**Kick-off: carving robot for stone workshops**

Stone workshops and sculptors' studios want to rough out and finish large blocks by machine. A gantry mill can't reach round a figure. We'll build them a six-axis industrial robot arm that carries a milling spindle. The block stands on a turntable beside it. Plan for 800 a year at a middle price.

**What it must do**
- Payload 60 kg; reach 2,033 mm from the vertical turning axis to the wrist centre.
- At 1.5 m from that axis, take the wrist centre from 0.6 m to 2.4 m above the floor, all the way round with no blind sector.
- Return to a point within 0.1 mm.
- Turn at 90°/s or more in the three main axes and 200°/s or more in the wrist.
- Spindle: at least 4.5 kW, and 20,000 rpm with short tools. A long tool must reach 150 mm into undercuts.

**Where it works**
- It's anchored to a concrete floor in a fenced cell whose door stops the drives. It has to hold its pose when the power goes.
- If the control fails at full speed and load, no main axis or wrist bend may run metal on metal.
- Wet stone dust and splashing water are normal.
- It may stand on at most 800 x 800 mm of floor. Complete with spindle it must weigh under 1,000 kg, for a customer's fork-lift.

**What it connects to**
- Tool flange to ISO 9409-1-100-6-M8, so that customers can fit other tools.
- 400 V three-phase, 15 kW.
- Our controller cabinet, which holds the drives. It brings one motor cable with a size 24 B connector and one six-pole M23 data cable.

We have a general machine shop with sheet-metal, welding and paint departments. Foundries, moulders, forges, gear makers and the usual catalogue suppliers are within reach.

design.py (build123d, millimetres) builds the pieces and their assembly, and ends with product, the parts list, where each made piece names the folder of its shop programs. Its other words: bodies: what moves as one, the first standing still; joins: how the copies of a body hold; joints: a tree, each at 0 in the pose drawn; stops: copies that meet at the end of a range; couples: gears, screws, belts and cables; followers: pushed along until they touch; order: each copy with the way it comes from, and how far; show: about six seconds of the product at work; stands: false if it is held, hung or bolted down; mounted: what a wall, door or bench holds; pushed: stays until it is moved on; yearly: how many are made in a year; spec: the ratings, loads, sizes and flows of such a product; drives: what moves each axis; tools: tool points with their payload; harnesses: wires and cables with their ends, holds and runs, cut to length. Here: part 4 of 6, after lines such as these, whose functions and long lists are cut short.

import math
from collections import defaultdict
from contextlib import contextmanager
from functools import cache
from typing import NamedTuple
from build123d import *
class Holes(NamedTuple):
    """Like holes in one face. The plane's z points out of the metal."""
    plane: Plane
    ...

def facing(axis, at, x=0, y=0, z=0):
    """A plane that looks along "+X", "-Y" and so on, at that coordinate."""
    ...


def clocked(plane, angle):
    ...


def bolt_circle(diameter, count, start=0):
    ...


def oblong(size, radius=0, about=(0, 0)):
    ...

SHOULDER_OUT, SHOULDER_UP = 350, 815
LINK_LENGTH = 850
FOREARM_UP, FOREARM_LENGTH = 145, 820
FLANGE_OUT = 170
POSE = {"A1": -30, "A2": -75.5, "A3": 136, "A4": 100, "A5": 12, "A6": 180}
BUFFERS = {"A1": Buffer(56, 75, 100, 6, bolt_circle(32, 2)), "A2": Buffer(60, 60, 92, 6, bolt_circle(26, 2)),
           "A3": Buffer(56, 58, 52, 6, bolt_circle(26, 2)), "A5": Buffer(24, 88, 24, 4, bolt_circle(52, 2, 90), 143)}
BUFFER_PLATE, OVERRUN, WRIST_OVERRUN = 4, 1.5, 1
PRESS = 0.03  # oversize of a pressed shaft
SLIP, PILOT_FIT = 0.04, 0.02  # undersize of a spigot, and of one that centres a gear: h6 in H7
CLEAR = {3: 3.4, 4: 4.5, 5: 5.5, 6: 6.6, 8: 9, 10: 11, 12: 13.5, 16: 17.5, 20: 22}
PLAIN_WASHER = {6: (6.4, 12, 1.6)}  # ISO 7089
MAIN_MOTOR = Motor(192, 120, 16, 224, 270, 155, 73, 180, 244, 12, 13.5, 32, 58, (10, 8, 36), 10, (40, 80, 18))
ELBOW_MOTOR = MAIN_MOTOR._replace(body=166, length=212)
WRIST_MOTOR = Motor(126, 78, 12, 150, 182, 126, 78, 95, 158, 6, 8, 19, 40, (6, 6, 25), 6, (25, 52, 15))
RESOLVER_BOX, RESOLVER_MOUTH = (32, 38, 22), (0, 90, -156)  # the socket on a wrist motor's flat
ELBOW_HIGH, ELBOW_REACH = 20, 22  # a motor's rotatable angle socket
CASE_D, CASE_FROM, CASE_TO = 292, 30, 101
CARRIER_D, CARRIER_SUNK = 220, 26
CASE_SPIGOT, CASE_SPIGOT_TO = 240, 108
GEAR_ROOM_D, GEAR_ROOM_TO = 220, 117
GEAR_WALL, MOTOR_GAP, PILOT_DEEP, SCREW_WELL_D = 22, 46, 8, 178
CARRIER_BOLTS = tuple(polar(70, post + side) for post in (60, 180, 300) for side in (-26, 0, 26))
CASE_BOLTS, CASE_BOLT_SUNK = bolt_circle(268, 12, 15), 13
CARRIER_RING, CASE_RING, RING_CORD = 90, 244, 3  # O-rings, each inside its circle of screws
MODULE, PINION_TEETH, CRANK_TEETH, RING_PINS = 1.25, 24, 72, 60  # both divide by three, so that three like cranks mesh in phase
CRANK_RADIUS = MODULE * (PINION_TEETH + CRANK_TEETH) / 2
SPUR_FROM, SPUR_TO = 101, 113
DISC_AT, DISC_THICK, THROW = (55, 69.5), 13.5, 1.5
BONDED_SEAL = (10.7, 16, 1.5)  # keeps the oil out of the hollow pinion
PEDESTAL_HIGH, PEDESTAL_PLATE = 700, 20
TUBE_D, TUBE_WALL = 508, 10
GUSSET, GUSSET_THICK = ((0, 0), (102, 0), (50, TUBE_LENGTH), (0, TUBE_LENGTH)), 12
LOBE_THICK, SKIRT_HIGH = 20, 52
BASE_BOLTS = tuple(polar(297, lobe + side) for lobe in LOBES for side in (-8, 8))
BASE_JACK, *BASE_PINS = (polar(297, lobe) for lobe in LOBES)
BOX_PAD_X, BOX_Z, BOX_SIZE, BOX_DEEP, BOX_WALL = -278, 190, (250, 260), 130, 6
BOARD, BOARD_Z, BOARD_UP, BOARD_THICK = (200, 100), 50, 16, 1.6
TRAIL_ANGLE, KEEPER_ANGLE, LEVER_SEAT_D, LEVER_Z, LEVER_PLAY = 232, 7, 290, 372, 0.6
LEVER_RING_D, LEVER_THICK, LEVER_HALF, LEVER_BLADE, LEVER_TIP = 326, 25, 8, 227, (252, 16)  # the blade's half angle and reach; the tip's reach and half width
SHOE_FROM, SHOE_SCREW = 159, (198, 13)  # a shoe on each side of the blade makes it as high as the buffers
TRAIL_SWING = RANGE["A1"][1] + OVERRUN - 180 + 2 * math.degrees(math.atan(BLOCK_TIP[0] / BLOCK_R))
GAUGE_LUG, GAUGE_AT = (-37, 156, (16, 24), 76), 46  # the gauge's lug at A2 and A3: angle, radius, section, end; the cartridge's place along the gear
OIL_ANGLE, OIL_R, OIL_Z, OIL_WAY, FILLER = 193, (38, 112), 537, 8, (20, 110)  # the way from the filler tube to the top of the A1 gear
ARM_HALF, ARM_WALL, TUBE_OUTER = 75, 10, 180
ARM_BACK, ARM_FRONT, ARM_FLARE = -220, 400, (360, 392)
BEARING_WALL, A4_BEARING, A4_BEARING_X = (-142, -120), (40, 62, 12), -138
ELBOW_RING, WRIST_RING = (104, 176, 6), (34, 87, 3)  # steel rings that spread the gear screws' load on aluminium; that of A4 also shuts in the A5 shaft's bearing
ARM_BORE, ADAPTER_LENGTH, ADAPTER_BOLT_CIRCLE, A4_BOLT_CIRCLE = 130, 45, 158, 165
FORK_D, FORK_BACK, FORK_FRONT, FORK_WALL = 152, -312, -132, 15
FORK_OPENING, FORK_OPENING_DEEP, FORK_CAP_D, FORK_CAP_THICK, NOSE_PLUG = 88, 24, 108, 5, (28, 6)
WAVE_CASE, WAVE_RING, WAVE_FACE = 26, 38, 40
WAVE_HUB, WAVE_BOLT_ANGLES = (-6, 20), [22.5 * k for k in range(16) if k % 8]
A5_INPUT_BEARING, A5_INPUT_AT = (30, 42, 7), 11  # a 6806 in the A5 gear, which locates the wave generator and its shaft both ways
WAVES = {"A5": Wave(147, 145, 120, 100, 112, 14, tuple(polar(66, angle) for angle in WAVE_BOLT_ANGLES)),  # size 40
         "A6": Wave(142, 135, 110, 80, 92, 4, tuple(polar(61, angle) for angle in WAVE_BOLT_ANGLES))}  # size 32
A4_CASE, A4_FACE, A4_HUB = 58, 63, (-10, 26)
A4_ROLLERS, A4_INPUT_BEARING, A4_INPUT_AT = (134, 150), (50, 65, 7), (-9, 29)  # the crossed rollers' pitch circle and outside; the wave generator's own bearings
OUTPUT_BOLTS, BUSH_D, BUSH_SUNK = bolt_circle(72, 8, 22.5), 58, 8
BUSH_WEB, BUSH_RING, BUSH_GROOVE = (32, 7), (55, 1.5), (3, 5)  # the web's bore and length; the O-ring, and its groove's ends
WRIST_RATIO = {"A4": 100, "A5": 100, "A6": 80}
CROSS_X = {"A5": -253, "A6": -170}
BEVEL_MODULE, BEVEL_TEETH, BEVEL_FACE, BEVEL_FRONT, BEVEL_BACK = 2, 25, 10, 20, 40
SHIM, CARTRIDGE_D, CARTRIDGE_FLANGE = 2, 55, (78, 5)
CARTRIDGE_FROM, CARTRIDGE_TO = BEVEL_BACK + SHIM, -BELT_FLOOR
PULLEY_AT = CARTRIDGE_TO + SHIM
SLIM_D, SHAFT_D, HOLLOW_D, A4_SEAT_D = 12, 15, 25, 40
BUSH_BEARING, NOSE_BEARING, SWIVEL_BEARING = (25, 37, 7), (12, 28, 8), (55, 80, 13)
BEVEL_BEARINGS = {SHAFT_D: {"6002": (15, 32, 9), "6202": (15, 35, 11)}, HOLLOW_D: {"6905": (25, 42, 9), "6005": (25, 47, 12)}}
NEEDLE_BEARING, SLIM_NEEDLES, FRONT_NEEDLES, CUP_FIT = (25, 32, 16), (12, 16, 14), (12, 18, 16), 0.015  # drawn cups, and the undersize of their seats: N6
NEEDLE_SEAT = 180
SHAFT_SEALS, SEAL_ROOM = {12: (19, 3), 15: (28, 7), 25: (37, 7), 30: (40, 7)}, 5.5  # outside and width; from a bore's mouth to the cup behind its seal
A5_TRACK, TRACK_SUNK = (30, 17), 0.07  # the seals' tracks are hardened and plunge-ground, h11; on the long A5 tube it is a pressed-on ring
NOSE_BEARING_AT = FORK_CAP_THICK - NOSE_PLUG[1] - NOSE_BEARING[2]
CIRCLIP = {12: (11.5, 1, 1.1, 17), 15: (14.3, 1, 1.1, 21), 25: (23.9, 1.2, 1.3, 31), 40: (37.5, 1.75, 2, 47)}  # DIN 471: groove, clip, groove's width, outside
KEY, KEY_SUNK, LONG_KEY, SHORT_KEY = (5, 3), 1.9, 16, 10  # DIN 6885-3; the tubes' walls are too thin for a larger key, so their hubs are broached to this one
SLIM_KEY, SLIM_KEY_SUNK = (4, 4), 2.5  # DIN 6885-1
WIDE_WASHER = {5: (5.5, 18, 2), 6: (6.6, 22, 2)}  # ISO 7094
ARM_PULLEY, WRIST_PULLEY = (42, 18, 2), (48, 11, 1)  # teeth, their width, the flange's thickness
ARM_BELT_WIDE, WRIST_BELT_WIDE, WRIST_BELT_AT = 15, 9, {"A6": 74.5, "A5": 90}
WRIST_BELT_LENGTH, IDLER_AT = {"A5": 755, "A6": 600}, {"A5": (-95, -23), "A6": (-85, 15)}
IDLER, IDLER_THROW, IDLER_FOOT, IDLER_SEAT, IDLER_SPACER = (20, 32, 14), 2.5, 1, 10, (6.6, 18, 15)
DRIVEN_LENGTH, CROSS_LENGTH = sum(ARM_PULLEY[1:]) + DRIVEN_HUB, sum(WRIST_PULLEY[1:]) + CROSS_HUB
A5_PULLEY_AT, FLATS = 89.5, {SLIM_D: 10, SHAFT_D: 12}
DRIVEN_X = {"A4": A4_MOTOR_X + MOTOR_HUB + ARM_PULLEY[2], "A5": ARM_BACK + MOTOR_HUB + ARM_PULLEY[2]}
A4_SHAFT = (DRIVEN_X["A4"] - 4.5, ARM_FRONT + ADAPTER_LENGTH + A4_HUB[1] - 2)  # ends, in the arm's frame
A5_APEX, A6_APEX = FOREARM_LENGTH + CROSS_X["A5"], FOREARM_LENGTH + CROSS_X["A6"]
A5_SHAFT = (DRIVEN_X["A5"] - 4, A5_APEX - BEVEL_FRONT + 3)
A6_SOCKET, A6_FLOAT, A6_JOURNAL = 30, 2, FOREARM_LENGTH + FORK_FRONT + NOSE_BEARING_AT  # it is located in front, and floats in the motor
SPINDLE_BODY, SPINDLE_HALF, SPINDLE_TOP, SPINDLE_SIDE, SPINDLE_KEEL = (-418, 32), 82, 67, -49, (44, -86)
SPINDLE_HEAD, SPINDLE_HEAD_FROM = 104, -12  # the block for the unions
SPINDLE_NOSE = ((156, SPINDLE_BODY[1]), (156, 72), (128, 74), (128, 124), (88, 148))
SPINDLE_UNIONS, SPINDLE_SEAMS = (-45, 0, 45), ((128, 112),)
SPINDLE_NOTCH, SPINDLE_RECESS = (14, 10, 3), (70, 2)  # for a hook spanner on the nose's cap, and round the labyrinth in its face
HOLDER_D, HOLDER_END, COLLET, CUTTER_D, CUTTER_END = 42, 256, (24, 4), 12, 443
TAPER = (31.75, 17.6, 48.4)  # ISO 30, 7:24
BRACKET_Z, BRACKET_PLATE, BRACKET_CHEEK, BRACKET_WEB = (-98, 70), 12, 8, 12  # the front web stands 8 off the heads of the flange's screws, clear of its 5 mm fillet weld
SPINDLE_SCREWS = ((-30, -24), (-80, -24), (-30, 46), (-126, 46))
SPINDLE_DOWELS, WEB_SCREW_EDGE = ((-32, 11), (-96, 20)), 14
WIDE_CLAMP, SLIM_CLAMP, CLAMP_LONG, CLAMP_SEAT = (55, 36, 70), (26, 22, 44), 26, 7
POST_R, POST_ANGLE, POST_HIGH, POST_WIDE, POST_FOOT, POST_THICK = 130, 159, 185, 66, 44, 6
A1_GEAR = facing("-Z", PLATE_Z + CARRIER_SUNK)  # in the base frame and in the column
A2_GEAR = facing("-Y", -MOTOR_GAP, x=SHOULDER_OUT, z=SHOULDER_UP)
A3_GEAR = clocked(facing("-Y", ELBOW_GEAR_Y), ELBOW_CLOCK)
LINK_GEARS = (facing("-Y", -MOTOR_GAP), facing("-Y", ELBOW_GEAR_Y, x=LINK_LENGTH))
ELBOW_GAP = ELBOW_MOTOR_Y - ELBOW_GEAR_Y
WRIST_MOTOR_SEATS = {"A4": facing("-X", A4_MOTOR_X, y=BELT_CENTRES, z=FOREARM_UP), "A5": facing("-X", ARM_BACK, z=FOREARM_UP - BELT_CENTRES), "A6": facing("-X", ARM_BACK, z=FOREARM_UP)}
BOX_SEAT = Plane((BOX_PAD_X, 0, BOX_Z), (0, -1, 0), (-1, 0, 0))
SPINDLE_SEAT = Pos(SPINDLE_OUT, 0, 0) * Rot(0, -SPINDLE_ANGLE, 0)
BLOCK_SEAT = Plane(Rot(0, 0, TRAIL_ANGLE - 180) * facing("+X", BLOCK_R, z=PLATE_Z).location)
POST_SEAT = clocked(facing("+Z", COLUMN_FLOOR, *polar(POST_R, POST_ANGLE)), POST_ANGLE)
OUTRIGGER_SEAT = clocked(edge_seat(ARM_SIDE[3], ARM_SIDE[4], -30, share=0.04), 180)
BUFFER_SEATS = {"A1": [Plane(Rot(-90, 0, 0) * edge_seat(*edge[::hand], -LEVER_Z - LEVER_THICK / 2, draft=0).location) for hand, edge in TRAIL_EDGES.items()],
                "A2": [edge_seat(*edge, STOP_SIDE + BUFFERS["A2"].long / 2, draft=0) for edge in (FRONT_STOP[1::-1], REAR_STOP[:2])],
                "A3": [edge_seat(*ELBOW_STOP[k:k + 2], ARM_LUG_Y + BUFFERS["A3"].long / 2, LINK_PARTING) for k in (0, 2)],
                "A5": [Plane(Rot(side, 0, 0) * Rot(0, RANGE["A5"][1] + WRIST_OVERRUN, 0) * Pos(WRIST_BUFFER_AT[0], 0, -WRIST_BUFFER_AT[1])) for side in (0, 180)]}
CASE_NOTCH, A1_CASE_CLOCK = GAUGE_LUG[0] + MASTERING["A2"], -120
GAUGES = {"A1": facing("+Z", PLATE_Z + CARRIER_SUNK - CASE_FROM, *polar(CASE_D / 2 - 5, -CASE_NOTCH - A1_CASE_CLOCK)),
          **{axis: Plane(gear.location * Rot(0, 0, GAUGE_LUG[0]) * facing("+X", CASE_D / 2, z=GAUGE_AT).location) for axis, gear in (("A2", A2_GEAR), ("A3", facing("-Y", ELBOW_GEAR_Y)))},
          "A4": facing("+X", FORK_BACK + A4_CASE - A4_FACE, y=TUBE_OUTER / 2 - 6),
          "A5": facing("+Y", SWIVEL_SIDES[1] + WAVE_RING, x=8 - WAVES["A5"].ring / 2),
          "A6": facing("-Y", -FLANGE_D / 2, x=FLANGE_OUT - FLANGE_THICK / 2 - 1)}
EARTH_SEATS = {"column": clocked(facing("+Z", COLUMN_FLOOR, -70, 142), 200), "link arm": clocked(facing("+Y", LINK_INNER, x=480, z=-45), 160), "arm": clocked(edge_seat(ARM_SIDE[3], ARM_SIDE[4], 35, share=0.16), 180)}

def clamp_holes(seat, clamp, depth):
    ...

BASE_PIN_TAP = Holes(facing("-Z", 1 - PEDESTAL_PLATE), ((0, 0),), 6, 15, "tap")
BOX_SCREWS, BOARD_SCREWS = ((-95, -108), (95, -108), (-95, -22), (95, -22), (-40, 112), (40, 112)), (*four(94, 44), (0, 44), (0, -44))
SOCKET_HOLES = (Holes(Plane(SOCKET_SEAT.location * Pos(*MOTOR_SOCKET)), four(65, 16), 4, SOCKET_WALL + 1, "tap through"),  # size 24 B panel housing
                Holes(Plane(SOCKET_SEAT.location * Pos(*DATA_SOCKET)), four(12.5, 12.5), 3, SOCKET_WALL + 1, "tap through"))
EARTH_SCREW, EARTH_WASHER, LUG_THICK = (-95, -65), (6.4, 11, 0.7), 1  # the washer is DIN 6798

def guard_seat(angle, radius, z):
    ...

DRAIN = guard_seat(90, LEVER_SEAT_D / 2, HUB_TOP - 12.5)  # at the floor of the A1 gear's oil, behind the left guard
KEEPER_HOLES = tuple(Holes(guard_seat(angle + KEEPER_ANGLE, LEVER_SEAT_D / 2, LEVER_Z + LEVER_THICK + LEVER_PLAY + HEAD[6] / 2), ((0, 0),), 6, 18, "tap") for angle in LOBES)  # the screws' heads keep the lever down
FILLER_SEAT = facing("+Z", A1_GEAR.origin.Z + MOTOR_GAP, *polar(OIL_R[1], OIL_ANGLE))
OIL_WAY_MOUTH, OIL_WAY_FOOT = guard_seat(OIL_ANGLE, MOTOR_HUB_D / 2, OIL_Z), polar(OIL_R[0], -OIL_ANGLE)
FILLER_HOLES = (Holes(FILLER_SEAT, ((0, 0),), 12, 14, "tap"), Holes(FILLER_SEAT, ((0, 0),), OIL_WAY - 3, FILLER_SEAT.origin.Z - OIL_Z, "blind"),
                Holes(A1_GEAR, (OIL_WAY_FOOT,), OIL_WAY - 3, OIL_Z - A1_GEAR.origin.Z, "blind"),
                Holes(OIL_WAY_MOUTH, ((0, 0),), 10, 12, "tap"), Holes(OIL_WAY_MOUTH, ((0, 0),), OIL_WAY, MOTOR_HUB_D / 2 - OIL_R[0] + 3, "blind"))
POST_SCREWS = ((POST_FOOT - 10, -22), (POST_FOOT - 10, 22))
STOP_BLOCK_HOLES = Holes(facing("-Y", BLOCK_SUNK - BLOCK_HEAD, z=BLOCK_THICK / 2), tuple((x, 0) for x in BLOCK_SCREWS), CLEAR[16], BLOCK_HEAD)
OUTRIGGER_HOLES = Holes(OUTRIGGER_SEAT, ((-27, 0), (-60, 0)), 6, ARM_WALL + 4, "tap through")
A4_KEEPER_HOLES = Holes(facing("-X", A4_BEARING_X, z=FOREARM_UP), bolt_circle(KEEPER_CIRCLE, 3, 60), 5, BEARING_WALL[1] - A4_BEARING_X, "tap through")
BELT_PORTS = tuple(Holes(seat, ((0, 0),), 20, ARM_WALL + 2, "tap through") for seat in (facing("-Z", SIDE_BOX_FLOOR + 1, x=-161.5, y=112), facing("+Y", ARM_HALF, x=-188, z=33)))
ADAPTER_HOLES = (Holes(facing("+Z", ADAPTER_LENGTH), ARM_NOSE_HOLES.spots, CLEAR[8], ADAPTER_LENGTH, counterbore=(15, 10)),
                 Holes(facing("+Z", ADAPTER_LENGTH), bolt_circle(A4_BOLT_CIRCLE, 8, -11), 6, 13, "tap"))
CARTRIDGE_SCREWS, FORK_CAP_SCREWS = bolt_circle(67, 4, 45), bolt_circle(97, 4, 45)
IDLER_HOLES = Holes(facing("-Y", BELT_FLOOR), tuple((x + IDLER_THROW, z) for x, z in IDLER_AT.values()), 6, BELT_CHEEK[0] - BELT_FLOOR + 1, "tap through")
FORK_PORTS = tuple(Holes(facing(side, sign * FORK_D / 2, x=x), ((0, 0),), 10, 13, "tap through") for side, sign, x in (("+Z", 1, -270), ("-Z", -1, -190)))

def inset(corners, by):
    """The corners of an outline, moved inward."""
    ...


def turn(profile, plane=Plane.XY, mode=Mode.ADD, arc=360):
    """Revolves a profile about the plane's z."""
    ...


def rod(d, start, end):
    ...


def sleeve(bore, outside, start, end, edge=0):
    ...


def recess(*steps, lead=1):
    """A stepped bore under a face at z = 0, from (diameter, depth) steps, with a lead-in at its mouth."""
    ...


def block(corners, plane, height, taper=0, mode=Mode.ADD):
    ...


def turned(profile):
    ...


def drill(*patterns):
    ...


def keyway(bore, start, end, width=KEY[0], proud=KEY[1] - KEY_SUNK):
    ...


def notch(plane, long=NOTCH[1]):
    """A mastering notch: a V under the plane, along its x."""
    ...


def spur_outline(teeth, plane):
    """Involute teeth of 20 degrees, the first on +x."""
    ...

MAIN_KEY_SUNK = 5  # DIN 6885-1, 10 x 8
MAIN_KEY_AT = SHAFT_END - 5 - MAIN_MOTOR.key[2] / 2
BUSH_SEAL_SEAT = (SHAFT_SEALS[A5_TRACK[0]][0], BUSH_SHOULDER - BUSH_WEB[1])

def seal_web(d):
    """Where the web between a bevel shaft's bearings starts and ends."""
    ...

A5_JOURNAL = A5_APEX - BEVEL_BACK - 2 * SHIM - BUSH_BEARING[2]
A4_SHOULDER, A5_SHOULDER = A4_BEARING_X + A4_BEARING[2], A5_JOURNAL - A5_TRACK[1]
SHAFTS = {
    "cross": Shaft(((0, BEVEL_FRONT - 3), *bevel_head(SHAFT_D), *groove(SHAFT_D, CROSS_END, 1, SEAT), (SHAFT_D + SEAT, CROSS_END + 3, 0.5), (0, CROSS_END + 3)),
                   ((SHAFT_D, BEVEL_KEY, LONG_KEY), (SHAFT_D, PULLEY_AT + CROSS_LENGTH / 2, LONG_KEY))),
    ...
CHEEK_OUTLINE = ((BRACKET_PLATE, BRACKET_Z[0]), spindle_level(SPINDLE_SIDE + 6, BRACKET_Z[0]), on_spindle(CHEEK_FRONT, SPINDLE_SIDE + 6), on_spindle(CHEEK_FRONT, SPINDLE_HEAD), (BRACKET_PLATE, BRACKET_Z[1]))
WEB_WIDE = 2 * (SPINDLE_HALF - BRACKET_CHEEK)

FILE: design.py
@cache
def make_angle_socket(d):
    """A motor's rotatable socket: it stands on z = 0, and its mouth looks along +x."""
    with BuildPart() as socket:
        block(oblong((d + 2, d + 2), 4), Plane.XY, ELBOW_HIGH + d / 2 + 1)
        turn(rod(d, 0, ELBOW_REACH), facing("+X", 0, z=ELBOW_HIGH))
    return socket.part


# ================================================================ Main gears: two-stage cycloidal reducers
MAIN_BEARING, MAIN_BEARING_AT, PIN_CIRCLE, PIN_D = (200, 240, 14), (40, 84), 224, 6
CRANKS, CRANK_D, POST_D, POST_CIRCLE = bolt_circle(2 * CRANK_RADIUS, 3), 26, 46, bolt_circle(140, 3, 60)
OIL_PORTS = tuple(guard_seat(angle, CASE_D / 2, 69) for angle in (120, 150))


def ring_groove(bore, plane):
    turn(sleeve(bore - 0.6, bore + 2 * RING_CORD + 1.6, -0.8 * RING_CORD, 0), plane, Mode.SUBTRACT)


@cache
def make_gear_case():
    """The ring with its 60 pins."""
    seat, (first, second) = MAIN_BEARING[1], MAIN_BEARING_AT
    with BuildPart() as case:
        turn(((seat, CASE_FROM), (CASE_D, CASE_FROM, 1), (CASE_D, CASE_TO, 0.5), (CASE_SPIGOT - PILOT_FIT, CASE_TO), (CASE_SPIGOT - PILOT_FIT, CASE_SPIGOT_TO, 1), (PIN_CIRCLE - 8, CASE_SPIGOT_TO), (PIN_CIRCLE - 8, second + MAIN_BEARING[2]),
              (seat, second + MAIN_BEARING[2]), (seat, second), (PIN_CIRCLE, second), (PIN_CIRCLE, first + MAIN_BEARING[2]), (seat, first + MAIN_BEARING[2])))
        with BuildSketch(facing("+Z", DISC_AT[0])):
            with PolarLocations(PIN_CIRCLE / 2, RING_PINS):
                Circle(PIN_D / 2)
        extrude(amount=DISC_AT[1] + DISC_THICK - DISC_AT[0])
        ring_groove(CASE_RING, facing("+Z", CASE_TO))
        rim = Rot(0, 0, CASE_NOTCH)
        notch(Plane(rim * facing("-Z", CASE_FROM, x=CASE_D / 2 - 5).location))
        notch(Plane(rim * guard_seat(0, CASE_D / 2, GAUGE_AT).location))
        drill(Holes(facing("-Z", CASE_FROM), CASE_BOLTS, CLEAR[12], CASE_TO - CASE_FROM, counterbore=(19, CASE_BOLT_SUNK)), *[Holes(port, ((0, 0),), 5, 40, counterbore=(14, 10)) for port in OIL_PORTS])
    return case.part


@cache
def make_gear_carrier():
    """Two flanges, joined by three posts that pass through the discs."""
    journal, (first, second) = MAIN_BEARING[0], MAIN_BEARING_AT
    with BuildPart() as carrier:
        turn(((50, 0), (CARRIER_D - PILOT_FIT, 0, 1), (CARRIER_D - PILOT_FIT, first), (journal, first), (journal, DISC_AT[0] - 1), (36, DISC_AT[0] - 1), (36, 28), (50, 28)))
        turn(sleeve(36, journal, second, second + MAIN_BEARING[2]))
        with BuildSketch(facing("+Z", first)):
            with Locations(*POST_CIRCLE):
                Circle(POST_D / 2)
        extrude(amount=second - first)
        ring_groove(CARRIER_RING, facing("-Z", 0))
        drill(Holes(facing("+Z", CASE_TO), CRANKS, CRANK_D + 0.06, CASE_TO - 34), Holes(facing("-Z", 0), CARRIER_BOLTS, 16, 28), Holes(facing("+Z", DISC_AT[0] - 1), (OIL_WAY_FOOT,), OIL_WAY, DISC_AT[0]))
    return carrier.part


@cache
def make_gear_disc(side):
    """A cycloid disc, off centre by the cranks' throw."""
    with BuildPart() as disc:
        with BuildSketch():
            with Locations((side * THROW, 0)):
                Circle((PIN_CIRCLE - PIN_D) / 2 - THROW - 0.1)
            Circle(20, mode=Mode.SUBTRACT)
            with Locations(*[(x + side * THROW, y) for x, y in POST_CIRCLE]):
                Circle(POST_D / 2 + THROW + 0.02, mode=Mode.SUBTRACT)
            with Locations(*CRANKS):
                Circle(CRANK_D / 2 + 2 * THROW + 1.1, mode=Mode.SUBTRACT)
        extrude(amount=DISC_THICK)
    return disc.part


@cache
def make_gear_crank():
    """A crankshaft with two eccentrics, 180 degrees apart, and its spur gear."""
    with BuildPart() as crank:
        extrude(spur_outline(CRANK_TEETH, clocked(facing("+Z", SPUR_FROM), 180 / CRANK_TEETH)), SPUR_TO - SPUR_FROM - 1)
        turn(rod(CRANK_D, 34.2, SPUR_FROM))
        for side, z in zip((1, -1), DISC_AT):
            turn(rod(CRANK_D + 2 * THROW + 2, -0.8 * (side > 0), DISC_THICK + 0.8 * (side < 0)), facing("+Z", z, x=side * THROW))
    return crank.part


# ================================================================ Wrist gears: strain wave units on crossed rollers
A4_OIL_PORTS = tuple(guard_seat(angle, TUBE_OUTER / 2, 30) for angle in (192, 282))


@cache
def make_wave_case(wave):
    """The circular spline and its housing."""
    spigot, teeth = wave.spigot - PILOT_FIT, 18 - wave.sunk
    with BuildPart() as case:
        turn(((wave.cup + 3, -wave.sunk), (spigot, -wave.sunk, 0.5), (spigot, 0), (wave.case, 0, 0.5), (wave.case, WAVE_CASE, 1), (wave.output + 6, WAVE_CASE), (wave.output + 6, teeth), (wave.cup + 3, teeth)))
        drill(Holes(facing("+Z", WAVE_CASE), wave.bolts, CLEAR[5], WAVE_CASE))
    return case.part


@cache
def make_wave_bearing(wave):
    """The outer ring of the crossed-roller bearing, with rollers and lip seal."""
    bore = wave.output + 0.1
    with BuildPart() as ring:
        turn(((bore, WAVE_CASE), (wave.ring, WAVE_CASE, 0.5), (wave.ring, WAVE_RING, 1), (bore, WAVE_RING), (bore, 35), (bore - 6, 32), (bore, 29)))
        drill(Holes(facing("+Z", WAVE_RING), wave.bolts, CLEAR[5], WAVE_RING - WAVE_CASE, counterbore=(9.5, 6)))
        if wave == WAVES["A5"]:
            notch(facing("+Z", WAVE_RING, x=GAUGES["A5"].origin.X - 3))
    return ring.part


@cache
def make_wave_output(wave, pilot, spots, bolt):
    """The flexspline on the bearing's inner ring."""
    cup, race, mouth = wave.cup, wave.output, 2 - wave.sunk
    with BuildPart() as output:
        turn(((cup, mouth), (cup + 2, mouth), (cup + 2, 24), (race, 24), (race, 28.95), (race - 6, 32), (race, 35.05), (race, WAVE_FACE, 0.5), (pilot, WAVE_FACE, 0.5), (pilot, WAVE_FACE - BUSH_SUNK), (24, WAVE_FACE - BUSH_SUNK), (24, 22), (cup, 22)))
        if wave == WAVES["A5"]:  # the input bearing's seat, between a retaining ring and a shoulder
            (_, seat, wide), start = A5_INPUT_BEARING, A5_INPUT_AT
            turn(((seat - 3, start - 1.5), (seat + 8, start - 1.5), (seat + 8, 22), (seat - 3, 22), (seat - 3, start + wide), (seat, start + wide), (seat, start), (seat - 3, start)))
        drill(Holes(facing("+Z", WAVE_FACE), spots, bolt, 14))
    return output.part


@cache
def make_wave_generator(wave, bore):
    """A screw in the shaft's end holds it against the ends of the two flats."""
    with BuildPart() as generator:
        turn(rod(30, *WAVE_HUB))
        turn(sleeve(24, wave.cup - 0.1, 4 - wave.sunk, 16 - wave.sunk))
        if wave == WAVES["A5"]:  # a shoulder and a retaining ring pass its thrust to the input bearing
            hub, _, wide = A5_INPUT_BEARING
            for start, end in ((16 - wave.sunk, A5_INPUT_AT - 0.05), (A5_INPUT_AT + wide + 0.05, WAVE_HUB[1] - 0.5)):
                turn(rod(hub + 3, start, end))
        with BuildSketch(facing("+Z", WAVE_HUB[0])):
            Circle(bore / 2 + 0.015)
            Rectangle(FLATS[bore] + 0.04, 2 * bore, mode=Mode.INTERSECT)
        extrude(amount=WAVE_HUB[1] - WAVE_HUB[0], mode=Mode.SUBTRACT)
    return generator.part


@cache
def make_a4_case():
    (hub, seat, wide), rear, ring = A4_INPUT_BEARING, A4_INPUT_AT[0], A4_ROLLERS[1]
    with BuildPart() as case:
        turn(((103, rear + wide), (seat, rear + wide), (seat, rear), (hub + 0.1, rear), (hub + 0.1, A4_HUB[0]), (seat + 10, A4_HUB[0]), (seat + 10, -6), (ARM_BORE - PILOT_FIT, -6, 0.5), (ARM_BORE - PILOT_FIT, 0),
              (TUBE_OUTER, 0, 0.5), (TUBE_OUTER, A4_CASE, 1), (ring, A4_CASE), (ring, 39), (ring - 8, 39), (ring - 8, 22), (103, 22)))
        drill(Holes(facing("+Z", A4_CASE), ADAPTER_HOLES[1].spots, CLEAR[6], A4_CASE, counterbore=(11, 7)), *[Holes(port, ((0, 0),), 5, 22, counterbore=(10, 11)) for port in A4_OIL_PORTS])
        notch(facing("+Z", A4_CASE, x=GAUGES["A4"].origin.Y + 1))
    return case.part


@cache
def make_a4_bearing():
    bore, ring = A4_ROLLERS[0] + 0.1, A4_ROLLERS[1]
    return turned(((bore, 39), (ring, 39), (ring, A4_CASE), (bore, A4_CASE), (bore, 51), (bore - 10, 46), (bore, 41)))


@cache
def make_a4_output():
    race, seat, front = A4_ROLLERS[0], A4_INPUT_BEARING[1], A4_INPUT_AT[1]
    with BuildPart() as output:
        turn(((100, 2), (102, 2), (102, 38), (race, 38), (race, 40.95), (race - 10, 46), (race, 51.05), (race, A4_FACE, 0.5), (BUSH_D, A4_FACE, 0.5), (BUSH_D, A4_FACE - BUSH_SUNK), (34, A4_FACE - BUSH_SUNK), (34, 36), (100, 36)))
        turn(sleeve(seat, seat + 8, front, 36))
        drill(Holes(facing("+Z", A4_FACE), OUTPUT_BOLTS, 8, 18))
    return output.part


@cache
def make_a4_generator():
    """Its shoulders stand between the unit's two input bearings, which take its thrust; the drive shaft floats in it."""
    hub, rear, front = A4_INPUT_BEARING[0], A4_INPUT_AT[0] + A4_INPUT_BEARING[2] + 0.05, A4_INPUT_AT[1] - 0.05
    with BuildPart() as generator:
        turn(((A4_SEAT_D, A4_HUB[0], 0.5), (hub, A4_HUB[0]), (hub, rear), (hub + 5, rear), (hub + 5, 4), (99.9, 4), (99.9, 20), (hub + 5, 20), (hub + 5, front), (hub, front), (hub, 35), (46, 35), (46, A4_HUB[1]), (A4_SEAT_D, A4_HUB[1])))
        keyway(A4_SEAT_D, *A4_HUB)
    return generator.part


# ================================================================ Spindle: x along its body, z up; its round pieces are turned about z
SPINDLE_AXIS = facing("+X", 0)
SPINDLE_FACE = SPINDLE_NOSE[-1][1]
SPINDLE_TAPS = tuple(Holes(facing(side, sign * WEB_WIDE / 2), tuple((along, -sign * up) for along, up in SPINDLE_SCREWS), 8, 15) for side, sign in (("+Y", 1), ("-Y", -1)))
SPINDLE_SOCKET, SPINDLE_SOCKET_D, SPINDLE_SOCKET_DEEP, TERMINAL_ROOM = facing("-X", SPINDLE_BODY[0], z=-14), 46, 24, (124, 105)


@cache
def make_spindle_body():
    keel, low = SPINDLE_KEEL
    with BuildPart() as body:
        block(((-keel, low), (keel, low), (SPINDLE_HALF, SPINDLE_SIDE), (SPINDLE_HALF, SPINDLE_TOP), (-SPINDLE_HALF, SPINDLE_TOP), (-SPINDLE_HALF, SPINDLE_SIDE)), facing("+X", SPINDLE_BODY[0]), SPINDLE_BODY[1] - SPINDLE_BODY[0])
        block(oblong((2 * SPINDLE_HALF, SPINDLE_HEAD), about=(0, SPINDLE_HEAD / 2)), facing("+X", SPINDLE_HEAD_FROM), SPINDLE_BODY[1] - SPINDLE_HEAD_FROM)
        turn(((0, SPINDLE_NOSE[0][1]), *SPINDLE_NOSE, (0, SPINDLE_FACE)), SPINDLE_AXIS)
        for y in SPINDLE_UNIONS:  # for cooling and sealing air, each with its pipe down to the nose
            turn(((0, 0), (22, 0), (22, 12), (16, 12), (16, 30, 2), (0, 30)), facing("+X", SPINDLE_BODY[1], y=y, z=SPINDLE_HEAD - 13))
            turn(((0, 0), (10, 0), (10, 12), (15, 12), (15, 40), (0, 40)), facing("-Z", SPINDLE_HEAD - 13, x=SPINDLE_BODY[1] + 21, y=y))
        for d, x in SPINDLE_SEAMS:
            turn(((d - 2, x), (d + 2, x - 2), (d + 2, x + 2)), SPINDLE_AXIS, Mode.SUBTRACT)
        cap, edge = SPINDLE_NOSE[-2]
        block(oblong(SPINDLE_NOTCH[:2]), facing("+Z", cap / 2 - SPINDLE_NOTCH[2], x=edge), cap, mode=Mode.SUBTRACT)
        turn(recess(SPINDLE_RECESS), SPINDLE_AXIS.offset(SPINDLE_FACE), Mode.SUBTRACT)
        for y in (SPINDLE_HALF + 1, -WEB_WIDE / 2):  # seats for the bracket's cheeks
            block(inset(CHEEK_OUTLINE, -0.5), Plane(SPINDLE_SEAT.inverse() * facing("-Y", y).location), BRACKET_CHEEK + 1, mode=Mode.SUBTRACT)
        turn(((0, -300), (45.1, -300), (45.1, -270), (82, -270), (82, -40), (55.1, -40), (55.1, SPINDLE_FACE), (0, SPINDLE_FACE)), SPINDLE_AXIS, Mode.SUBTRACT)
        turn(recess((SPINDLE_SOCKET_D, SPINDLE_SOCKET_DEEP - 4), TERMINAL_ROOM), SPINDLE_SOCKET, Mode.SUBTRACT)
        drill(*SPINDLE_TAPS, Holes(SPINDLE_TAPS[1].plane, SPINDLE_DOWELS, 8 + PILOT_FIT, 14))
    return body.part


@cache
def make_spindle_socket():
    """Takes the cable from the cell's inverter."""
    with BuildPart() as socket:
        turn(rod(SPINDLE_SOCKET_D + 3 * PRESS, -SPINDLE_SOCKET_DEEP, 0))
        turn(recess((SPINDLE_SOCKET_D - 6, 12)), mode=Mode.SUBTRACT)
        with BuildSketch(facing("+Z", -12)):
            with PolarLocations(10, 4):
                Circle(1.8)
            with PolarLocations(13, 4, 45):
                Circle(0.8)
        extrude(amount=9)
    return socket.part


@cache
def make_spindle_rotor():
    big, small, long = TAPER
    return turned(((0, -299.8), (45, -299.8), (45, -269), (80, -269), (80, -40.2), (55, -40.2), (55, SPINDLE_FACE + 2), (big, SPINDLE_FACE + 2), (small, SPINDLE_FACE + 2 - long), (0, SPINDLE_FACE + 1 - long)))


@cache
def make_tool_holder():
    big, small, long = TAPER
    gauge = SPINDLE_FACE + 2
    with BuildPart() as holder:
        turn(((0, gauge - long), (small, gauge - long), (big, gauge), (big, gauge + 3), (50, gauge + 3), (50, gauge + 16, 1), (HOLDER_D, gauge + 16), (HOLDER_D, HOLDER_END, 2),
              (COLLET[0], HOLDER_END), (COLLET[0], HOLDER_END + COLLET[1], 1), (CUTTER_D, HOLDER_END + COLLET[1]), (CUTTER_D, HOLDER_END - 45), (0, HOLDER_END - 45)))
        with BuildSketch(facing("+Z", gauge + 22)):
            with PolarLocations(HOLDER_D / 2 + 0.5, 12):
                Circle(2)
        extrude(amount=HOLDER_END - gauge, mode=Mode.SUBTRACT)
    return holder.part


@cache
def make_cutter():
    """A ball-end diamond cutter for stone."""
    with BuildPart() as cutter:
        turn(rod(CUTTER_D, HOLDER_END - 45, CUTTER_END))
        fillet(cutter.edges().sort_by(Axis.Z)[-1], CUTTER_D / 2 - 0.1)
    return cutter.part


BASE = Pos(0, 0, PEDESTAL_HIGH) * Rot(0, 0, -90)
COLUMN = BASE * Rot(0, 0, -POSE["A1"])
LINK = COLUMN * Pos(SHOULDER_OUT, 0, SHOULDER_UP) * Rot(0, POSE["A2"], 0)
ARM = LINK * Pos(LINK_LENGTH, 0, 0) * Rot(0, POSE["A3"], 0)
FORK = ARM * Pos(FOREARM_LENGTH, 0, FOREARM_UP) * Rot(POSE["A4"], 0, 0)
SWIVEL = FORK * Rot(0, POSE["A5"], 0)
FLANGE = SWIVEL * Pos(FLANGE_OUT, 0, 0) * Rot(POSE["A6"], 0, 0)
FOREARM = ARM * facing("+X", 0, z=FOREARM_UP).location
SPINDLE = FLANGE * SPINDLE_SEAT
BOX = BASE * BOX_SEAT.location
X30, X31 = (BOX * holes.plane.location for holes in SOCKET_HOLES)
EARTHS = {"base": BOX * Pos(*EARTH_SCREW, BOARD_UP) * Rot(0, 0, 53), **{body: frame * seat.location for frame, (body, seat) in zip((COLUMN, LINK, ARM), EARTH_SEATS.items())}}
OVER = Rot(180, 0, 0)

# ================================================================ Fitting: each copy's place, body, join and step
# Cap screws are of class 12.9, the others 10.9; all but the earth screws go in with threadlocker.
# Fork, fork cap, tool flange, cartridges, trunnion, wrist gears and connector box sit on flange sealant.
# All gears run in oil, and shaft seals keep it from the belts. The wrist's four oil rooms are filled two thirds.
PLACES, BODIES, JOINS, JOINTS, COUPLES, DRIVEN_BY, SOCKETS, CLAMPS = defaultdict(list), defaultdict(list), [], [], [], {}, {}, {}
STEPS = [[]]
SCREW_NAMES = {"ISO4762": "Cap screw", "ISO7380": "Button screw", "ISO10642": "Countersunk screw"}
SCREWS = {}


def up(z):
    return Pos(0, 0, z)


def point(frame, *local):
    return [round(v, 4) for v in (frame * Pos(*(local or (0, 0, 0)))).position]


def way(frame, *local):
    return [round(v, 7) for v in (frame * Pos(*local)).position - frame.position]


def place(piece, body, at):
    PLACES[piece].append(at)
    BODIES[body].append(f"{piece}-{len(PLACES[piece])}")
    return BODIES[body][-1]


def put(copies, at, travel):
    """A step of the order: the copies come along the z of `at`, from its positive side if travel is positive."""
    STEPS[-1].append({"put": copies, **({"from": way(at, 0, 0, math.copysign(1, travel)), "travel": abs(travel)} if STEPS[-1] else {})})


def fit(piece, body, at, travel=100, **joins):
    copy = place(piece, body, at)
    put([copy], at, travel)
    JOINS.extend([copy, other, kind] for kind, others in joins.items() for other in (others if isinstance(others, list) else [others]))
    return copy


def screw(body, at, spots, d, length, standard="ISO4762", washers=False, travel=0):
    if washers:
        put([place(f"Washer M{d}", body, at * Pos(*spot)) for spot in spots], at, length + 5)
        at *= up(PLAIN_WASHER[d][2])
    name = f"{SCREW_NAMES[standard]} M{d}x{length}"
    SCREWS[name] = (standard, d, length)
    copies = [place(name, body, at * Pos(*spot)) for spot in spots]
    put(copies, at, travel or length + 5)
    return copies


@contextmanager
def bench(name, at, travel):
    """What is fitted inside is built aside, and then comes as one."""
    STEPS.append([])
    yield
    steps = STEPS.pop()
    STEPS[-1].append({"group": name, "steps": steps})
    put(["@" + name], at, travel)


def hinge(name, on, at, **more):
    """A hinge about the z of `at`; it and its body have one name."""
    JOINTS.append({"name": name, "type": "hinge", "on": on, "moves": name, "at": point(at), "axis": way(at, 0, 0, 1), **more})


def fit_key(body, at, seat, shaft_copy, inside=0):
    """A key into its seat; inside a housing it first comes along the shaft."""
    d, middle, length = seat[:3]
    name = ("Long " if length == LONG_KEY else "Short ") + ("slim key" if d == SLIM_D else "key")
    sunk = SLIM_KEY_SUNK if d == SLIM_D else KEY_SUNK
    key = place(name, body, at * Pos(d / 2 - sunk, 0, middle))
    STEPS[-1].append({"put": [key], "path": [way(at, 3, 0, 0), way(at, 0, 0, inside)] if inside else [way(at, 60, 0, 0)]})
    JOINS.append([key, shaft_copy, "press"])


def fit_circlip(body, at, d, shaft_copy):
    """A circlip against the face z = 0, on its positive side."""
    fit(f"Circlip {d}", body, at, 100, snap=shaft_copy)


def fit_bearing(size, at, travel, inner, outer):
    """inner and outer: each ring's body, and the copy that it is pressed on or into, if any."""
    rings = [place(f"Bearing {size} {ring}", body, at) for ring, (body, _) in (("inner", inner), ("outer", outer))]
    put(rings, at, travel)
    JOINS.extend([ring, seat, "press"] for ring, (_, seat) in zip(rings, (inner, outer)) if seat)


def fit_seal(d, body, at, travel, seat):
    fit(f"Lip seal {d}", body, at, travel, press=seat)


def fit_clamp(name, body, at, sizes, length):
    saddle, cap = (fit(f"{'Wide' if sizes == WIDE_CLAMP else 'Slim'} clamp {half}", body, at, 30) for half in ("saddle", "cap"))
    screw(body, at * up(sizes[1] + CLAMP_SEAT), clamp_holes(Plane.XY, sizes, 0).spots, 6, length)
    CLAMPS[name] = {"by": saddle, "after": cap, "at": point(at, 0, 0, sizes[1]), "along": way(at, 0, 1, 0)}


def fit_buffers(axis, body, frame):
    buffer = BUFFERS[axis]
    for seat in BUFFER_SEATS[axis]:
        fit(f"Stop buffer {axis}", body, frame * seat.location, 20)
        screw(body, frame * seat.location * up(BUFFER_PLATE), buffer.spots, buffer.screw, BUFFER_PLATE + 2 * buffer.screw)


def fit_gauge(axis, body, frame):
    fit("Gauge cartridge", body, frame * GAUGES[axis].location, 40)


def fit_keepers(body, frame, holes, length):
    """Washers that reach over a bearing's outer ring or its snap ring."""
    at = frame * holes.plane.location * up(-holes.counterbore[1] if holes.counterbore else 0)
    put([place("Wide washer M5", body, at * Pos(*spot)) for spot in holes.spots], at, 150)
    screw(body, at * up(WIDE_WASHER[5][2]), holes.spots, 5, length, "ISO7380", travel=150)


def fit_plugs(body, frame, *ports):
    for port in ports:
        fit(f"Screw plug M{port.d}", body, frame * port.plane.location * up(-1), 20)


# The motors' angle sockets: the flat that each is on, its place across and along it, and how its mouth is turned
ANGLE_SOCKETS = {"A1": {"power": (-90, 0, -70, 180), "resolver": (-90, 0, -115, 180)}, "A2": {"power": (180, 0, -115, 0), "resolver": (180, 0, -70, 0)},
                 "A3": {"power": (-90, 22, -55, -90), "resolver": (-90, -22, -55, -90)},
                 "A4": {"power": (90, 0, -108, 90)}, "A5": {"power": (180, 0, -108, 135)}, "A6": {"power": (0, -25, -166, 180)}}


def fit_motor(axis, kind, motor, body, at, rotor_at, rotor="rotor"):
    """A servomotor with its brake and resolver, as one bought unit."""
    parts = [place(f"{kind} motor {part}", body, at) for part in ("stator", "frame", "cap", "brake", "resolver")]
    parts += [place(f"{kind} motor bearing", body, at * up(z)) for z in (-4 - motor.bearing[2], -motor.body)]
    for use, (flat, across, along, mouth) in ANGLE_SOCKETS[axis].items():
        socket = Rot(0, 0, flat) * facing("+X", motor.across / 2, y=across, z=along).location * Rot(0, 0, mouth)
        parts.append(place(f"{kind} motor socket", body, at * socket))
        SOCKETS[f"{axis} {use}"] = {"on": parts[-1], "at": point(at * socket, ELBOW_REACH, 0, ELBOW_HIGH), "out": way(at * socket, 1, 0, 0)}
    if motor == WRIST_MOTOR:
        SOCKETS[f"{axis} resolver"] = {"on": parts[2], "at": point(at, *RESOLVER_MOUTH), "out": way(at, 0, 0, -1)}
    parts.append(place(f"{kind} motor {rotor}", f"{axis} rotor", rotor_at))
    put(parts, at, -250)
    DRIVEN_BY[axis] = [parts[0], parts[-1]]


def screw_motor(motor, body, at):
    screw(body, at * up(-motor.flange) * OVER, bolt_circle(motor.bolt_circle, 4, 45), motor.bolt, 25 if motor == WRIST_MOTOR else 35, washers=motor == WRIST_MOTOR)


def fit_main_gear(axis, gear, case_body, carrier_body):
    """A cycloidal reducer, by its case, onto the link that doesn't carry the motor."""
    fit("Case O-ring", case_body, gear * up(CASE_TO - 0.4 * RING_CORD), -100)
    case = place("Gear case", case_body, gear)
    parts = [case, place("Gear carrier", carrier_body, GEARS[axis]), place("Gear lip seal", case_body, gear * up(CASE_FROM))]
    parts += [place("Gear main bearing", case_body, gear * up(z)) for z in MAIN_BEARING_AT]
    parts += [place(f"Gear {which} disc", carrier_body, GEARS[axis] * up(z)) for which, z in zip(("first", "second"), DISC_AT)]
    parts += [place("Gear oil plug", case_body, gear * port.location) for port in OIL_PORTS]
    for number, spot in enumerate(CRANKS, 1):
        name, at = f"{axis} crank {number}", GEARS[axis] * Pos(*spot)
        parts.append(place("Gear crank", name, at))
        hinge(name, carrier_body, at * up(DISC_AT[1]))
        COUPLES.append({"follows": name, "drive": axis, "ratio": -RING_PINS if axis != "A3" else RING_PINS, "between": [parts[-1], case], "unit": True})
    put(parts, gear, -150)
    screw(case_body, gear * up(CASE_FROM + CASE_BOLT_SUNK) * OVER, CASE_BOLTS, 12, 80)
    fit("Carrier O-ring", carrier_body, gear * up(0.4 * RING_CORD), -100)
    return parts[-3]


def fit_main_motor(axis, body, crank):
    """The carrier's screws, then the motor with its pinion."""
    gear, elbow = GEARS[axis], axis == "A3"
    kind, motor = ("Elbow", ELBOW_MOTOR) if elbow else ("Main", MAIN_MOTOR)
    at, rotor = gear * up(-ELBOW_GAP if elbow else -MOTOR_GAP), f"{axis} rotor"
    wall = gear * up(-GEAR_WALL) * OVER
    if elbow:
        fit("Elbow pressure ring", body, wall, 150)
    screw(body, wall * up(ELBOW_RING[2] if elbow else 0), CARRIER_BOLTS, 16, 50 if elbow else 45)
    with bench(f"{axis} motor", gear, -480):
        fit_motor(axis, kind, motor, body, at, at)
        if elbow:
            extension = fit("Shaft extension", rotor, gear)
            key = place("Main key", rotor, gear * Pos(motor.shaft / 2 - MAIN_KEY_SUNK, 0, MAIN_KEY_AT))
            put([key], gear * Rot(0, 90, 0), 150)
            JOINS.append([key, extension, "press"])
        pinion = fit("Input pinion", rotor, gear)
        fit("Bonded seal", rotor, gear * up(SPUR_TO))
        screw(rotor, gear * up(SPUR_TO + BONDED_SEAL[2]), ((0, 0),), 10, 190 if elbow else 120)
    screw_motor(motor, body, at)
    hinge(rotor, body, at * up(-motor.body / 2))
    COUPLES.append({"follows": rotor, "drive": f"{axis} crank 1", "ratio": -CRANK_TEETH / PINION_TEETH, "between": [pinion, crank]})


def fit_bevel_shaft(piece, sizes, body, at, housing, housing_body):
    """A shaft with its mitre gear, shimmed and on two bearings in a cartridge or in the trunnion.

    No pressing force passes the balls. The near bearing goes into the bare housing, and a tube through the empty seal seat presses it onto the shaft.
    The seal follows over a guard sleeve. The far bearing is pressed by both rings, in a nest that backs the shaft's head and the housing's flange.
    """
    d = sizes.keys[0][0]
    (near, far), web = BEVEL_BEARINGS[d], seal_web(d)
    shaft_copy = fit(piece, body, at)
    fit_key(body, at, sizes.keys[0], shaft_copy)
    gear = fit(f"Mitre gear {d}", body, at, 150)
    fit(f"Shim {d}", body, at * up(BEVEL_BACK), 150)
    with bench(f"{body} housing", at, 150):
        holder = fit(housing[0], housing_body, housing[1])
        fit_bearing(near, at * up(CARTRIDGE_FROM), -50, (body, shaft_copy), (housing_body, holder))
    fit_seal(d, housing_body, at * up((sum(web) - SHAFT_SEALS[d][1]) / 2), 150, holder)
    fit_bearing(far, at * up(web[1]), 150, (body, shaft_copy), (housing_body, holder))
    fit(f"Shim {d}", body, at * up(CARTRIDGE_TO), 150)
    if len(sizes.keys) > 1:
        fit_key(body, at, sizes.keys[1], shaft_copy)
    else:
        fit_circlip(body, at * up(PULLEY_AT), d, shaft_copy)
    hinge(body, housing_body, at * up(sum(web) / 2))
    return shaft_copy, gear, holder

def fit_wave_gear(axis, seat, output_body, output_at, input_at):
    parts = [place(f"{axis} gear {part}", "swivel", seat) for part in ("case", "bearing")]
    parts += [place(f"{axis} gear flexspline", output_body, output_at), place(f"{axis} gear wave generator", f"{axis} input", input_at)]
    if axis == "A5":
        parts.append(place("A5 gear input bearing", output_body, output_at * up(A5_INPUT_AT)))
    put(parts, seat, 100)
    screw("swivel", seat * up(WAVE_RING - 6), WAVES[axis].bolts, 5, 45)
    return dict(zip(("case", "bearing", "flexspline", "generator"), parts))


def hold_generator(axis, seat):
    end = seat * up(WAVE_HUB[1])
    fit("Wide washer M5", f"{axis} input", end)
    screw(f"{axis} input", end * up(WIDE_WASHER[5][2]), ((0, 0),), 5, 10)


def fit_idler(axis, belt, pulley):
    """The tension roller of a wrist belt; that of the outer belt stands on a spacer."""
    name, lift = f"{axis} idler", IDLER_SPACER[2] if axis == "A5" else 0
    foot = FORK * IDLER_HOLES.plane.location * Pos(*IDLER_AT[axis])
    if lift:
        fit("Idler spacer", "fork", foot * Pos(IDLER_THROW, 0))
    at = foot * up(lift)
    parts = [place("Idler hub", "fork", at), place("Idler roller", name, at * up(IDLER_FOOT))]
    put(parts, at, 100)
    screw("fork", at * up(IDLER_SEAT), ((IDLER_THROW, 0),), 6, lift + 2 * IDLER_SEAT)
    hinge(name, "fork", at * up(IDLER_FOOT + IDLER[2] / 2))
    COUPLES.append({"follows": name, "drive": f"{axis} cross shaft", "between": [parts[1], pulley], "belt": belt, "crossed": True})


GEARS = {"A1": COLUMN * A1_GEAR.location, "A2": COLUMN * A2_GEAR.location, "A3": ARM * A3_GEAR.location}
HALF_TOOTH = Rot(0, 0, 180 / BEVEL_TEETH)
SHAFT_LINE = FORK * Plane((-FOREARM_LENGTH, 0, 0), (0, -1, 0), (1, 0, 0)).location  # the forearm's axis, with x toward the belt cheek
A5_LINE = SWIVEL * facing("-Y", 0).location


def build_pedestal():
    foot = fit("Pedestal foot", "base", Location())
    tube = fit("Pedestal tube", "base", up(PEDESTAL_PLATE), weld=foot)
    gussets = [place("Gusset", "base", Rot(0, 0, 45 + 90 * k) * Pos(TUBE_D / 2, GUSSET_THICK / 2, PEDESTAL_PLATE) * Rot(90, 0, 0)) for k in range(4)]
    put(gussets, Location(), PEDESTAL_HIGH)
    JOINS.extend([gusset, other, "weld"] for gusset in gussets for other in (foot, tube))  # MAG fillet welds
    fit("Pedestal top", "base", BASE * up(-PEDESTAL_PLATE), weld=[tube, *gussets])


def build_base():
    for pin, spot in zip(("Base dowel", "Flat-sided base dowel"), BASE_PINS):
        under = BASE * Pos(*spot, -PEDESTAL_PLATE) * OVER
        fit(pin, "base", BASE * Pos(*spot))
        fit("Wide washer M6", "base", under)
        screw("base", under * up(WIDE_WASHER[6][2]), BASE_PIN_TAP.spots, 6, 16)
    fit("Base frame", "base", BASE)
    screw("base", BASE * up(LOBE_THICK), BASE_BOLTS, 20, 40)
    fit_buffers("A1", "base", BASE)
    lever = BASE * up(LEVER_Z) * Rot(0, 0, TRAIL_ANGLE)
    with bench("stop lever", lever, 100):  # on grease
        fit("Stop lever", "trailing stop", lever)
        sides = (lever * up(LEVER_THICK), lever * OVER)
        for side in sides:
            fit("Stop shoe", "trailing stop", side)
        for side in sides:
            screw("trailing stop", side * up(LEVER_THICK), (SHOE_SCREW,), 10, 70, "ISO10642")
    hinge("trailing stop", "base", lever * up(LEVER_THICK / 2), range=[-TRAIL_SWING, TRAIL_SWING], holds_by="load")
    for holes in KEEPER_HOLES:
        screw("base", BASE * holes.plane.location, holes.spots, 6, 16)
    fit("Drain valve", "base", BASE * DRAIN.location, 200)
    fit("Connector box", "base", BOX)
    screw("base", BOX * up(BOX_WALL), BOX_SCREWS, 6, 16)
    fit("Resolver board", "base", BOX * Pos(0, BOARD_Z, BOARD_UP), 200)
    screw("base", BOX * Pos(0, BOARD_Z, BOARD_UP + BOARD_THICK), BOARD_SCREWS, 3, 6)
    fit("Motor socket", "base", X30)
    screw("base", X30 * up(4), SOCKET_HOLES[0].spots, 4, 12)
    fit("Data socket", "base", X31)
    screw("base", X31 * up(3), SOCKET_HOLES[1].spots, 3, 10)
    return fit_main_gear("A1", BASE * clocked(A1_GEAR, A1_CASE_CLOCK).location, "base", "column")


def build_column(crank):
    with bench("column", COLUMN, 200):
        column = fit("Rotating column", "column", COLUMN)
        for axis in ("A1", "A2"):
            fit("Input lip seal", "column", GEARS[axis], 200, press=column)
            fit_gauge(axis, "column", COLUMN)
        fit_buffers("A2", "column", COLUMN)
        stop = COLUMN * BLOCK_SEAT.location
        put([place("Stop block", "column", stop)], COLUMN, -50)
        screw("column", stop * STOP_BLOCK_HOLES.plane.location, STOP_BLOCK_HOLES.spots, 16, 50)
        fit_plugs("column", COLUMN, FILLER_HOLES[3])
    fit_main_motor("A1", "column", crank)
    fit("Filler tube", "column", COLUMN * FILLER_SEAT.location, 300)
    post = COLUMN * POST_SEAT.location
    fit("Hose post", "column", post, 450)
    screw("column", post * up(POST_THICK), POST_SCREWS, 6, 16)


def build_link_arm():
    with bench("link arm", GEARS["A2"], 350):
        link, cranks = fit("Link arm", "link arm", LINK), []
        for axis, gear, carrier_body in zip(("A2", "A3"), LINK_GEARS, ("column", "arm")):
            fit("Core plug", "link arm", LINK * gear.location * up(GEAR_ROOM_TO) * OVER, press=link)
            cranks.append(fit_main_gear(axis, LINK * gear.location, "link arm", carrier_body))
        fit_buffers("A3", "link arm", LINK)
    fit_main_motor("A2", "column", cranks[0])
    return cranks[1]


def fit_arm_belt(axis, at, shaft_copy, sizes):
    """The pulley on a drive shaft's rear end, the belt, and the motor with its pulley."""
    shaft_body, rotor, seat = f"{axis} shaft", f"{axis} rotor", ARM * WRIST_MOTOR_SEATS[axis].location
    fit_key(shaft_body, at, sizes.keys[0], shaft_copy, inside=-150)
    driven = fit(f"{axis} shaft pulley", shaft_body, at * up(DRIVEN_X[axis] + DRIVEN_LENGTH) * OVER, 150)
    fit_circlip(shaft_body, at * up(DRIVEN_X[axis]) * OVER, sizes.keys[0][0], shaft_copy)
    belt = place("Arm belt", "arm", FOREARM * up(DRIVEN_X[axis] + (ARM_PULLEY[1] - ARM_BELT_WIDE) / 2) * Rot(0, 0, 0 if axis == "A4" else -90))
    STEPS[-1].append({"put": [belt], "in_place": "threaded"})  # folded, and led in through the motor's bore
    motor_at = seat * Rot(0, 180, 0)
    with bench(f"{axis} motor", seat, 250):
        fit_motor(axis, "Wrist", WRIST_MOTOR, "arm", motor_at, motor_at)
        pulley = fit("Motor pulley", rotor, motor_at)
        fit("Wide washer M6", rotor, motor_at * up(WRIST_MOTOR.shaft_length))
        screw(rotor, motor_at * up(WRIST_MOTOR.shaft_length + WIDE_WASHER[6][2]), ((0, 0),), 6, 16)
    screw_motor(WRIST_MOTOR, "arm", motor_at)
    hinge(rotor, "arm", motor_at * up(-WRIST_MOTOR.body / 2))
    COUPLES.append({"follows": rotor, "drive": shaft_body, "between": [pulley, driven], "belt": belt})


def build_arm(crank):
    with bench("arm", GEARS["A3"], -300):
        arm = fit("Arm housing", "arm", ARM)
        fit("Input lip seal", "arm", GEARS["A3"], 200, press=arm)
        fit_bearing("6908", FOREARM * up(A4_BEARING_X), -150, ("A4 shaft", "A4 drive shaft-1"), ("arm", arm))
        fit_keepers("arm", ARM, A4_KEEPER_HOLES, 12)
        fit_gauge("A3", "arm", ARM)
        outrigger = ARM * OUTRIGGER_SEAT.location
        fit("Hose outrigger", "arm", outrigger)
        screw("arm", outrigger * up(POST_THICK), OUTRIGGER_HOLES.spots, 6, 16)
    fit_main_motor("A3", "arm", crank)
    with bench("A4 shaft", FOREARM, 700):
        tube = fit("A4 drive shaft", "A4 shaft", FOREARM)
        fit("Needle bearing", "A4 shaft", FOREARM * up(A4_SHAFT[0]), -50, press=tube)
        fit_key("A4 shaft", FOREARM, SHAFTS["A4 drive"].keys[1], tube)
    hinge("A4 shaft", "arm", FOREARM * up(A4_BEARING_X))
    fit_arm_belt("A4", FOREARM, tube, SHAFTS["A4 drive"])
    fit("Wrist adapter", "arm", FOREARM * up(ARM_FRONT))
    screw("arm", FOREARM * up(ARM_FRONT + ADAPTER_LENGTH - ADAPTER_HOLES[0].counterbore[1]), ADAPTER_HOLES[0].spots, 8, 50)
    seat = up(ARM_FRONT + ADAPTER_LENGTH)
    parts = [place("A4 gear wave generator", "A4 shaft", FOREARM * seat), place("A4 gear flexspline", "fork", SHAFT_LINE * seat), *(place(f"A4 gear {part}", "arm", FOREARM * seat) for part in ("case", "bearing"))]
    parts += [place("A4 gear input bearing", body, FOREARM * seat * up(z)) for body, z in zip(("arm", "fork"), A4_INPUT_AT)]
    parts += [place("A4 gear oil plug", "arm", FOREARM * seat * port.location * up(-1)) for port in A4_OIL_PORTS]
    put(parts, FOREARM, 100)
    screw("arm", FOREARM * seat * up(A4_CASE - 7), ADAPTER_HOLES[1].spots, 6, 60)  # their heads pass the fork
    COUPLES.append({"follows": "A4 shaft", "drive": "A4", "ratio": -WRIST_RATIO["A4"], "between": parts[:2], "unit": True})


def fit_bush(at):
    bush = fit("Centring bush", "fork", at)
    fit("Bush O-ring", "fork", at * up(sum(BUSH_GROOVE) / 2), -20)
    return bush


def build_fork():
    with bench("A5 shaft", SHAFT_LINE, 800):
        tube = fit("A5 drive shaft", "A5 shaft", SHAFT_LINE)
        for z, side in ((A5_SHAFT[0] + NEEDLE_SEAT - SLIM_NEEDLES[2], -1), (A5_SHAFT[1] - NEEDLE_SEAT, 1)):
            fit("Slim needle bearing", "A5 shaft", SHAFT_LINE * up(z), side * 200, press=tube)
        fit("Front needle bearing", "A5 shaft", SHAFT_LINE * up(A5_SHAFT[1] - SEAL_ROOM - FRONT_NEEDLES[2]), 50, press=tube)
        fit_seal(SLIM_D, "A5 shaft", SHAFT_LINE * up(A5_SHAFT[1] - 1) * OVER, -50, tube)
        fit("Seal track ring", "A5 shaft", SHAFT_LINE * up(A5_SHOULDER), press=tube)
        with bench("A4 bush", SHAFT_LINE, 100):
            at = SHAFT_LINE * up(FOREARM_LENGTH + FORK_BACK - BUSH_SUNK)
            bush = fit_bush(at)
            fit_seal(A5_TRACK[0], "fork", at * up(BUSH_SEAL_SEAT[1]) * OVER, 50, bush)
        fit_bearing("6805", SHAFT_LINE * up(A5_JOURNAL), 60, ("A5 shaft", tube), ("fork", bush))
        for count in (2, 1):
            fit("Shim 25", "A5 shaft", SHAFT_LINE * up(A5_APEX - BEVEL_BACK - count * SHIM))
        fit_key("A5 shaft", SHAFT_LINE, SHAFTS["A5 drive"].keys[1], tube)
    with bench("fork", SHAFT_LINE, 100):
        fit("Wrist fork", "fork", FORK)
        fit_plugs("fork", FORK, *FORK_PORTS)
        for axis in ("A4", "A5"):
            fit_gauge(axis, "fork", FORK)
    wall = SHAFT_LINE * up(FOREARM_LENGTH + FORK_BACK + FORK_WALL)
    fit("Wrist pressure ring", "fork", wall, 400)
    screw("fork", wall * up(WRIST_RING[2]), OUTPUT_BOLTS, 8, 30)
    gears = {"A5": fit("Mitre gear 25", "A5 shaft", SHAFT_LINE * up(A5_APEX) * OVER, -400)}
    fit_circlip("A5 shaft", SHAFT_LINE * up(A5_APEX - BEVEL_FRONT), HOLLOW_D, tube)
    hinge("A5 shaft", "fork", SHAFT_LINE * up(A5_JOURNAL))
    fit("Circlip 25", "A5 shaft", SHAFT_LINE * up(DRIVEN_X["A5"] + DRIVEN_LENGTH), -100, snap=tube)
    fit_arm_belt("A5", SHAFT_LINE, tube, SHAFTS["A5 drive"])
    fit_plugs("arm", ARM, *BELT_PORTS)
    with bench("A6 shaft", SHAFT_LINE, 1200):
        bar = fit("A6 drive shaft", "A6 rotor", SHAFT_LINE)
        fit("Circlip 12", "A6 rotor", SHAFT_LINE * up(A6_APEX - BEVEL_BACK - CIRCLIP[SLIM_D][1]), snap=bar)
        fit_key("A6 rotor", SHAFT_LINE, SHAFTS["A6 drive"].keys[1], bar)
        gears["A6"] = fit("Mitre gear 12", "A6 rotor", SHAFT_LINE * up(A6_APEX) * OVER, -100)
        fit_circlip("A6 rotor", SHAFT_LINE * up(A6_APEX - BEVEL_FRONT), SLIM_D, bar)
        fit("Circlip 12", "A6 rotor", SHAFT_LINE * up(A6_JOURNAL - CIRCLIP[SLIM_D][1]), snap=bar)
    hinge("A6 rotor", "fork", SHAFT_LINE * up(A6_JOURNAL + NOSE_BEARING[2] / 2))  # its rear end runs in the motor, on the arm
    fit_key("A6 rotor", SHAFT_LINE, SHAFTS["A6 drive"].keys[0], bar, inside=-250)
    motor_at = FOREARM * up(ARM_BACK)
    fit_motor("A6", "Wrist", WRIST_MOTOR, "arm", motor_at, SHAFT_LINE * up(ARM_BACK), "hollow rotor")
    screw_motor(WRIST_MOTOR, "arm", motor_at)
    front = SHAFT_LINE * up(FOREARM_LENGTH + FORK_FRONT)
    cap = fit("Fork cap", "fork", front, 250)
    screw("fork", front * up(FORK_CAP_THICK), FORK_CAP_SCREWS, 4, 12, "ISO10642")
    fit_bearing("6001", front * up(NOSE_BEARING_AT), 250, ("A6 rotor", None), ("fork", cap))
    fit_circlip("A6 rotor", front * up(NOSE_BEARING_AT + NOSE_BEARING[2]), SLIM_D, bar)
    fit("Nose plug", "fork", front * up(FORK_CAP_THICK - NOSE_PLUG[1]) * OVER, -250, press=cap)
    fit_buffers("A5", "fork", FORK)
    crosses = {}
    for axis, driver in (("A5", "A5 shaft"), ("A6", "A6 rotor")):
        seat = FORK * Plane((CROSS_X[axis], 0, 0), (-1, 0, 0), (0, -1, 0)).location
        with bench(f"{axis} cross shaft", seat, 150):
            cross, gear, _ = fit_bevel_shaft("Cross shaft", SHAFTS["cross"], f"{axis} cross shaft", seat * HALF_TOOTH, ("Bearing cartridge", seat), "fork")
        screw("fork", seat * up(CARTRIDGE_TO), CARTRIDGE_SCREWS, 4, 12, "ISO10642")
        COUPLES.append({"follows": driver, "drive": f"{axis} cross shaft", "ratio": 1, "between": [gears[axis], gear]})
        crosses[axis] = (cross, seat * HALF_TOOTH)
    return crosses
